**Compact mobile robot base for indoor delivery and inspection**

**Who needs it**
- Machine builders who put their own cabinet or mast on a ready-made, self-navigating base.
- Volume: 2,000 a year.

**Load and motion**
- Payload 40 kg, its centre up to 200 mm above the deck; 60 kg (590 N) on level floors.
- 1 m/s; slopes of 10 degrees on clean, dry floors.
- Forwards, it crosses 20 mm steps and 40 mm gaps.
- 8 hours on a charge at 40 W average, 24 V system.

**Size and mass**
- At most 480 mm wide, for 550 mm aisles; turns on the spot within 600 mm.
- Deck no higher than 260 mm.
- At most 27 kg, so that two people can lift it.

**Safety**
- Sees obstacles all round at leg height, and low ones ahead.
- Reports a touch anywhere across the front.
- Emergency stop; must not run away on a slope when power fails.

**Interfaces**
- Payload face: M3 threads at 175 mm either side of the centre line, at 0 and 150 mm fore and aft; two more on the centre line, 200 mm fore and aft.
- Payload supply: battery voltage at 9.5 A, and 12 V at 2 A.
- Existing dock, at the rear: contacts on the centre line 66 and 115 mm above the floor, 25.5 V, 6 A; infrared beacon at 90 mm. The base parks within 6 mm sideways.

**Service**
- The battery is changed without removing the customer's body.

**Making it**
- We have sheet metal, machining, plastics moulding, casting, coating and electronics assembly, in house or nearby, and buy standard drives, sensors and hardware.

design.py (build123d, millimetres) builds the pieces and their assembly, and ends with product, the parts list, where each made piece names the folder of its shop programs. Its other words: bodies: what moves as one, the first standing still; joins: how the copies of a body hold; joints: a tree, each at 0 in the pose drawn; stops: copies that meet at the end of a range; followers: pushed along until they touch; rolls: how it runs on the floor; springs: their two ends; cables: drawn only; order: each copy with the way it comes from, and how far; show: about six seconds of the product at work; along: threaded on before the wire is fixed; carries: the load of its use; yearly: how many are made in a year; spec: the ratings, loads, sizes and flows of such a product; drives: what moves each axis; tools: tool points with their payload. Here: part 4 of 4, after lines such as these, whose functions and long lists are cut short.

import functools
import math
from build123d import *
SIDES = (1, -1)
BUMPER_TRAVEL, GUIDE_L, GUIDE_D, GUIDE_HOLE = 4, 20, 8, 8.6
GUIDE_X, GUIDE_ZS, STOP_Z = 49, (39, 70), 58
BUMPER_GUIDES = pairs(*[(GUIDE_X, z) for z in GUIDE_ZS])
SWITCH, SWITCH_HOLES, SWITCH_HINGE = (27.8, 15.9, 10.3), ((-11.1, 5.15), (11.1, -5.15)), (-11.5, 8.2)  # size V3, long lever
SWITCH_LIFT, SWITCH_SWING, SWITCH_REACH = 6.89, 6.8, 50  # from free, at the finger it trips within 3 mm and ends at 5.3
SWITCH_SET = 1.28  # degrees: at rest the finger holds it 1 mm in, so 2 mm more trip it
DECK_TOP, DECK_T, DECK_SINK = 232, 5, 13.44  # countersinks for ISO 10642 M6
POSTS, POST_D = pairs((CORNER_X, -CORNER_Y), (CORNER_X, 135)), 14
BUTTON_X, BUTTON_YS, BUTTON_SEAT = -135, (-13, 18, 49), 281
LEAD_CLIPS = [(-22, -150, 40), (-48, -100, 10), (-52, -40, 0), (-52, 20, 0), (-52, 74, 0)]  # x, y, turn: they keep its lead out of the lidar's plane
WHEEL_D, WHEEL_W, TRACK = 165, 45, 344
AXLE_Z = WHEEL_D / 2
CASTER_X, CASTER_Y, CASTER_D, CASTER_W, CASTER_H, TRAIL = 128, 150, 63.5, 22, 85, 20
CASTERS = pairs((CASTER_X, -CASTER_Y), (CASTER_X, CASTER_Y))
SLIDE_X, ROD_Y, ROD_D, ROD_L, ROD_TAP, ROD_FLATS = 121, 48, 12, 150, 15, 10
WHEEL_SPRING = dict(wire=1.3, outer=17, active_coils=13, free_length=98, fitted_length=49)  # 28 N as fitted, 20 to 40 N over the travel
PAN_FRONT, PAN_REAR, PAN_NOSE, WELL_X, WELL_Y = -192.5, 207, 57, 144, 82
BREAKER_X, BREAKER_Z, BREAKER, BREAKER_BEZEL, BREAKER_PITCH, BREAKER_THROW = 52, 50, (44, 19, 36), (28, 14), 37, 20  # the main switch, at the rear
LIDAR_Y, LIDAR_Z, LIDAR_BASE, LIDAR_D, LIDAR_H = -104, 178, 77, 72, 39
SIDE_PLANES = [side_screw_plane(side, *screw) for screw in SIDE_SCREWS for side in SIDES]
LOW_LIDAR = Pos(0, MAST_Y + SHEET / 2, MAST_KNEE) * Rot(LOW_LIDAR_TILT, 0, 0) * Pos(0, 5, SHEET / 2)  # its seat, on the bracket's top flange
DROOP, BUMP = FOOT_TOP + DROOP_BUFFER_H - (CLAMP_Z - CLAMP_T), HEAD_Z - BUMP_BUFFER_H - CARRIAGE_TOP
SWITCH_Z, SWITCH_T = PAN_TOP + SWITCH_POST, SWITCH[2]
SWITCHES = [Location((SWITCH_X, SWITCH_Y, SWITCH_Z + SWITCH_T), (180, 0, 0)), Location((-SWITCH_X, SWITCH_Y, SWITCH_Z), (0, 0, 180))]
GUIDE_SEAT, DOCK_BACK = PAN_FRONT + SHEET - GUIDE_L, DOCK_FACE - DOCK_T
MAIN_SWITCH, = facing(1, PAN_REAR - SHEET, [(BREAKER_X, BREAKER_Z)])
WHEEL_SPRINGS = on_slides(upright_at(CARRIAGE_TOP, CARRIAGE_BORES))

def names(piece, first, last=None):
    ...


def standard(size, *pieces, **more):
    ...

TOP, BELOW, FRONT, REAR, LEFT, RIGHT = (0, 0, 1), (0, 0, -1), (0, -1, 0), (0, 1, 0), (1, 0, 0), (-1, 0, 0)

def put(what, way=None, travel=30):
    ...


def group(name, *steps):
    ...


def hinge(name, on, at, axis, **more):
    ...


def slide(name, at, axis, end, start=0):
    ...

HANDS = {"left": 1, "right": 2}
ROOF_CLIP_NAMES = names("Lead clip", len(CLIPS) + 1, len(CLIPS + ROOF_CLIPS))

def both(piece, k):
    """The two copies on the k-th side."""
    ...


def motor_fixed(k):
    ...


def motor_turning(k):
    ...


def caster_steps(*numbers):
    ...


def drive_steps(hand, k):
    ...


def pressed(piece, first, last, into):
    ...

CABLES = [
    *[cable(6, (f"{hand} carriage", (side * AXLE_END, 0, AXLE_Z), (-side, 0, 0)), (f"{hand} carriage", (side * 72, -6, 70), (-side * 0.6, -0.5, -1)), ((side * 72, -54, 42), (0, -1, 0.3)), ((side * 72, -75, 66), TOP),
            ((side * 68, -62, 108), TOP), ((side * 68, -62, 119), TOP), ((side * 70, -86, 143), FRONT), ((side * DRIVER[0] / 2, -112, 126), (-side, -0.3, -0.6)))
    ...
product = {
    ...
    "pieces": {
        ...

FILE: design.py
        **standard("TAPPING 2.9x9.5", "Contact block screw", "Light screw"),
        **standard("ISO4032 M5", "Terminal nut"), **standard("ISO4035 M5", "Contact nut"), **standard("ISO4035 M8", "Antenna nut"),
        **standard("ISO10511 M4", "Strap nut"), **standard("ISO7040 M6", "Post nut"),
    },
    "bodies": {
        "frame": [],
        **{f"{hand} carriage": [f"Wheel carriage-{k}", f"Clamp plate-{k}", *both("Ball bush", k), *both("Keeper screw", k), *both("Cap screw", k), *motor_fixed(k)] for hand, k in HANDS.items()},
        **{f"{hand} wheel": motor_turning(k) for hand, k in HANDS.items()},
        **{f"caster {k} swivel": [f"Caster fork-{k}"] for k in range(1, 5)},
        **{f"caster {k} wheel": [f"Caster wheel-{k}"] for k in range(1, 5)},
        "bumper": ["Bumper-1", *names("Bumper insert", 1, 4), *names("Bumper guide", 1, 4), *names("Guide screw", 1, 4)],
        **{f"{hand} switch": [f"Switch lever-{k}"] for hand, k in HANDS.items()},
        "lidar": ["Lidar head-1", *names("Lidar lens", 1, 2)], "power button": ["Button cap-1"], "release button": ["Button cap-2"], "stop button": ["Stop cap-1"],
        "main switch": ["Main switch rocker-1"],
    },
    "joins": [
        *[[copy, f"Upright-{k}", "press"] for k in HANDS.values() for copy in both("Upright nut", k) + both("Rod bush", k)],
        *pressed("Beam nut", 1, 4, "Front beam-1"), *pressed("Beam nut", 9, 12, "Front beam-1"), *pressed("Bracket nut", 1, 2, "Front beam-1"), *pressed("Caster nut", 1, 8, "Front beam-1"),
        *pressed("Beam nut", 5, 8, "Caster beam-1"), *pressed("Caster nut", 9, 16, "Caster beam-1"),
        *pressed("Hatch nut", 1, 6, "Base pan-1"), *pressed("Skid nut", 1, 4, "Base pan-1"), *pressed("Shell nut", 1, 4, "Base pan-1"), *pressed("Strap stud", 1, 4, "Battery hatch-1"), *pressed("Board standoff", 1, 10, "Tray-1"),
        *pressed("Tray nut", 1, 4, "Tray-1"), *pressed("Electronics nut", 1, 4, "Tray-1"),
        *pressed("Lidar standoff", 1, 4, "Upper plate-1"), *pressed("Plate nut", 1, 8, "Upper plate-1"), *pressed("Cover nut", 1, 1, "Computer cover-1"),
        *[[part, "Socket plate-1", "snap"] for part in ("Deck bushing-1", "Payload socket-1", "Button socket-1")], ["Lead bushing-1", "Deck-1", "snap"],
        *[[socket, "Upper plate-1", "snap"] for socket in names("Light socket", 1, 2)],
        *[[lens, "Lidar head-1", "glue"] for lens in names("Lidar lens", 1, 2)],
        *[[part, "Computer-1", "solder"] for part in ("Computer header-1", "Computer jack-1", *names("Computer port", 1, 2))],
        *pressed("Bumper insert", 1, 4, "Bumper-1"),  # knurled and melted in hot
        ["Beacon receiver-1", "Contact block-1", "glue"], ["Left lens-1", "Shell-1", "glue"], ["Right lens-1", "Shell-1", "glue"], ["Camera window-1", "Front panel-1", "glue"],
        ["Battery pad-1", "Battery hatch-1", "glue"], ["Battery pad-2", "Battery strap-1", "glue"], *[[clip, "Deck-1", "glue"] for clip in names("Lead clip", 1, len(LEAD_CLIPS))],  # self-adhesive
        *[[clip, "Shell-1", "glue"] for clip in ROOF_CLIP_NAMES], ["Tray edging-1", "Tray-1", "glue"],  # self-adhesive
    ],
    "joints": [
        *[slide(f"{hand} carriage", (side * SLIDE_X, 0, AXLE_Z), TOP, BUMP, DROOP) for hand, side in zip(HANDS, SIDES)],
        *[hinge(f"{hand} wheel", f"{hand} carriage", (side * TRACK / 2, 0, AXLE_Z), LEFT) for hand, side in zip(HANDS, SIDES)],
        *[hinge(f"caster {k} swivel", "frame", (x, y, CASTER_H - 6), TOP) for k, (x, y) in enumerate(CASTERS, 1)],
        *[hinge(f"caster {k} wheel", f"caster {k} swivel", (x, y + TRAIL, CASTER_D / 2), LEFT) for k, (x, y) in enumerate(CASTERS, 1)],
        slide("bumper", (0, PAN_FRONT, STOP_Z), REAR, BUMPER_TRAVEL),  # struck at a corner or an edge it also rocks on its guides
        *[hinge(f"{hand} switch", "frame", tuple((place * Pos(*SWITCH_HINGE, SWITCH_T / 2)).position), (0, 0, side), range=[0, SWITCH_SWING - SWITCH_SET]) for hand, side, place in zip(HANDS, SIDES, SWITCHES)],
        hinge("lidar", "frame", (0, LIDAR_Y, LIDAR_Z + 20), TOP), hinge("main switch", "frame", tuple(MAIN_SWITCH.position), BELOW, range=[0, BREAKER_THROW]),
        *[slide(f"{job} button", (BUTTON_X, y, BUTTON_SEAT), BELOW, travel) for job, y, travel in zip(("power", "stop", "release"), BUTTON_YS, (2.5, 2, 2.5))],
    ],
    "stops": [
        *[{"joint": f"{hand} carriage", "at": BUMP, "between": [f"Wheel carriage-{k}", f"Bump buffer-{k}"]} for hand, k in HANDS.items()],
        *[{"joint": f"{hand} carriage", "at": DROOP, "between": [f"Clamp plate-{k}", f"Droop buffer-{k}"]} for hand, k in HANDS.items()],
        {"joint": "bumper", "at": 0, "between": ["Guide screw-1", "Base pan-1"]}, {"joint": "bumper", "at": BUMPER_TRAVEL, "between": ["Bumper-1", "Base pan-1"]},
    ],
    "followers": [{"joint": f"{hand} switch", "between": [f"Switch lever-{k}", "Bumper-1"], "toward": -1} for hand, k in HANDS.items()],
    "springs": [
        *[{"copy": f"Wheel spring-{k}", "from": [f"{hand} carriage", tuple(place.position)], "to": ["frame", tuple((place * Pos(0, 0, WHEEL_SPRING["fitted_length"])).position)]}
          for k, (hand, place) in enumerate(zip(("left", "left", "right", "right"), WHEEL_SPRINGS), 1)],
        *[{"copy": f"Bumper spring-{k}", "from": ["bumper", (x, GUIDE_SEAT, z)], "to": ["frame", (x, PAN_FRONT, z)]} for k, (x, z) in enumerate(BUMPER_GUIDES, 1)],
    ],
    "drives": [
        *[{"joint": f"{hand} wheel", "by": [f"Motor stator-{k}", f"Motor magnets-{k}"], "rated": 6, "peak": 18, "speed": 960} for hand, k in HANDS.items()],
        {"joint": "lidar", "by": ["Lidar base-1", "Lidar head-1"], "rated": 0.005, "peak": 0.015, "speed": 3600},
    ],
    "rolls": {"along": FRONT, "wheels": [[f"{hand} wheel", f"Tyre-{k}"] for hand, k in HANDS.items()] + [[f"caster {k} wheel", f"Caster wheel-{k}"] for k in range(1, 5)]},
    "tools": [{"on": "Deck-1", "at": (0, 0, DECK_TOP), "payload_kg": 40}],
    "carries": [{"on": ["Deck-1"], "newtons": 590}],
    "cables": CABLES,
    "order": [
        put("Base pan-1"), put(names("Hatch nut", 1, 6) + names("Skid nut", 1, 4), TOP), *[put(f"Shell nut-{k}", tuple(-plane.z_dir), 10) for k, plane in enumerate(SIDE_PLANES, 1)],
        *[group(f"{hand} switch", put([f"Bumper switch-{k}", f"Switch lever-{k}"]), put(names("Switch standoff", 2 * k - 1, 2 * k), BELOW), put(names("Switch screw", 2 * k - 1, 2 * k), TOP)) for hand, k in HANDS.items()],
        *[{"put": [f"@{hand} switch"], "path": [(0, 20, 0), (0, 0, 80)]} for hand in HANDS], put(names("Standoff screw", 1, 4), BELOW),
        put(names("Floor sensor", 1, 2), TOP), put(names("Floor sensor screw", 1, 4), BELOW),
        group("charging block", put("Contact block-1"), put(names("Charging contact", 1, 2), REAR), put(names("Contact nut", 1, 2), FRONT),
              *[put([f"Ring terminal-{k}", f"Terminal sleeve-{k}"], FRONT) for k in (1, 2)], put(names("Terminal nut", 1, 2), FRONT), put("Beacon receiver-1", FRONT)),
        put("@charging block", REAR), put(names("Contact block screw", 1, 4), FRONT),
        put(["Main switch-1", "Main switch rocker-1"], FRONT), put(names("Main switch screw", 1, 2), REAR),
        group("front beam", put("Front beam-1"), put(names("Caster nut", 1, 8), TOP), put(names("Beam nut", 1, 4) + names("Bracket nut", 1, 2), BELOW), put(names("Beam nut", 9, 12), REAR),
              put(names("Beam grommet", 1, 2), TOP, 10), *caster_steps(1, 2)),
        group("rear beam", put("Caster beam-1"), put(names("Caster nut", 9, 16), TOP), put(names("Beam nut", 5, 8), BELOW), put(["Beam grommet-3", "Battery grommet-1"], TOP, 10),
              put("Battery socket-1", REAR), put(names("Battery socket screw", 1, 2), FRONT), *caster_steps(3, 4)),
        *[group(f"{hand} upright", put(f"Upright-{k}"), put(both("Upright nut", k), TOP), put(both("Rod bush", k), BELOW)) for hand, k in HANDS.items()],
        group("chassis", put("@front beam"), put("@left upright", TOP, 80), put("@right upright", TOP, 80), put("@rear beam", REAR, 110), put(names("Beam screw", 1, 8), TOP)),
        put("@chassis", TOP, 140), put(names("Pan screw", 1, 4), BELOW), put(names("Beam screw", 9, 12), FRONT),
        *drive_steps("left", 1), *drive_steps("right", 2),
        group("bumper", put("Bumper-1"), *[put(names(piece, 1, 4), REAR) for piece in ("Bumper insert", "Bumper guide", "Bumper spring")]),  # the springs ride on their guides
        put("@bumper", FRONT, 110), put(names("Guide screw", 3, 4), REAR, 110),
        *[{"put": [f"Guide screw-{k}"], "path": [(0, 14, 0), (side * 2, 0, 2.5), (0, 130, 0), (0, 0, 130)]} for k, side in enumerate(SIDES, 1)],  # from the empty battery bay
        group("electronics", put("Tray-1"), put(names("Tray nut", 1, 2), RIGHT), put(names("Tray nut", 3, 4), LEFT), put(names("Electronics nut", 1, 4), BELOW), put(names("Board standoff", 1, 10), BELOW),
              put(names("Tray grommet", 1, 4), TOP, 10), put("Tray edging-1", REAR, 10), put("Motor driver-1", TOP), put(names("Driver screw", 1, 4), TOP, 40), put(["Control board-1", "Power board-1"], TOP), put(names("Board screw", 1, 10), TOP)),
        put("@electronics", TOP, 70), put(names("Tray screw", 1, 2), LEFT, 60), put(names("Tray screw", 3, 4), RIGHT, 60),
        group("sensors", put("Sensor bracket-1"), put("Low lidar-1", TOP), put(names("Sensor screw", 3, 4), tuple(-Plane(LOW_LIDAR).z_dir), 20), put("Depth camera-1", FRONT), put(names("Sensor screw", 1, 2), REAR)),
        put("@sensors", TOP, 90), put(names("Bracket screw", 1, 2), TOP, 90),
        group("upper plate", put("Upper plate-1"), put(names("Lidar standoff", 1, 4), BELOW), put(names("Plate nut", 1, 6), BELOW), put(names("Plate nut", 7, 8), REAR), put("Harness grommet-1", TOP),
              put(names("Light socket", 1, 2), BELOW), put(["Lidar base-1", "Lidar head-1", *names("Lidar lens", 1, 2)], TOP), put(names("Lidar screw", 1, 4), TOP, 40)),
        put("@upper plate", TOP), put(names("Post", 1, 4), TOP), *[{"put": [f"Post nut-{k}"], "path": [(0, 0, -15), (math.copysign(110, x), 0, 0)]} for k, (x, _) in enumerate(POSTS, 1)],
        group("shell", put("Shell-1"), put(["Left lens-1", "Right lens-1"], TOP), put(names("Light board", 1, 2), BELOW, 170), put(names("Light screw", 1, 4), BELOW, 170), put(ROOF_CLIP_NAMES, BELOW, 170)),
        put("@shell", TOP, 210), *[put(f"Shell screw-{k}", tuple(plane.z_dir)) for k, plane in enumerate(SIDE_PLANES, 1)], put(names("Shell top screw", 1, 2), TOP, 70),
        group("panel", put("Front panel-1"), put("Camera window-1", REAR)), put("@panel", FRONT, 40), put(names("Panel screw", 1, 2), FRONT),
        put(names("Light plug", 1, 2), TOP, 70), put("Lidar cover-1", TOP, 70), put(names("Lidar cover screw", 1, 4), TOP, 60),
        group("computer cover", put("Computer cover-1"), put("Cover nut-1", BELOW)),
        group("buttons", put("Button holder-1"), *[put([f"Button body-{k}", f"Button cap-{k}"], TOP, 45) for k in (1, 2)], put(["Stop body-1", "Stop cap-1"], TOP, 45), put([*names("Button nut", 1, 2), "Stop nut-1"], BELOW, 45)),
        group("radio", put(["Radio-1", *names("Antenna plug", 1, 2)]), put("Radio cover-1", TOP), put(names("Radio screw", 1, 4), TOP)),
        group("deck", put("Deck-1"), put(names("Lead clip", 1, len(LEAD_CLIPS)), BELOW),
              put(names("Computer standoff", 1, 4), TOP), put(["Computer-1", "Computer header-1", "Computer jack-1", *names("Computer port", 1, 2)], TOP), put(names("Computer screw", 1, 4), TOP),
              put("@computer cover", TOP), put(names("Computer cover screw", 1, 4), TOP), put("@buttons", TOP), put("Cable clip-1", TOP), put(names("Holder screw", 1, 3), TOP),
              put("@radio", TOP), put(names("Radio screw", 5, 8), TOP), put("Antenna-1", TOP), put("Antenna nut-1", BELOW),
              put("Camera bracket-1", TOP), put(names("Camera bracket screw", 1, 2), TOP, 50), put("Lead bushing-1", TOP, 50), put(["Docking camera-1", "Camera lens-1"], FRONT), put(names("Camera screw", 1, 4), FRONT)),
        put("@deck", TOP), put(names("Deck screw", 1, 4), TOP),
        group("sockets", put("Socket plate-1"), put("Deck bushing-1", TOP), put(["Payload socket-1", "Button socket-1"], BELOW)),  # on leads that are drawn up through the deck
        put("@sockets", TOP), put(names("Socket plate screw", 1, 2), TOP), put("Button plug-1", TOP),
        group("strap", put("Battery strap-1"), put("Battery pad-2", BELOW, 90)),
        group("battery", put("Battery hatch-1"), put(names("Strap stud", 1, 4), BELOW), put("Battery pad-1", TOP), put("Battery-1", TOP), put("@strap", TOP, 90), put(names("Strap nut", 1, 4), TOP, 100)),
        {"put": ["Battery plug-1"], "path": [(0, -25, 0), (0, 0, -120)]}, put("@battery", BELOW, 120), put(names("Hatch screw", 1, 6), BELOW),
        put(names("Sill skid", 1, 2), BELOW), put(names("Skid screw", 1, 4), BELOW),
    ],
    "show": [
        {"move": {"power button": 2.5}, "seconds": 0.3}, {"light": True, "move": {"power button": 0, "lidar": 360}, "seconds": 0.6},
        {"move": {"roll": 500, "lidar": 1440}, "seconds": 2}, {"move": {"bumper": BUMPER_TRAVEL}, "seconds": 0.3},
        {"move": {"bumper": 0, "roll": 250, "lidar": 2160, **{f"caster {k} swivel": 180 for k in range(1, 5)}}, "seconds": 1.3},
        {"move": {"roll": 0, "lidar": 3240}, "seconds": 1.4}, {"move": {"stop button": 2, "lidar": 3600}, "seconds": 0.4},
    ],
    "spec": {"size": [428, 460, None], "grams": 22000, "volts": 24, "watts": 40, "run_hours": 8, "mates": [["Deck-1", "M3"]]},
}
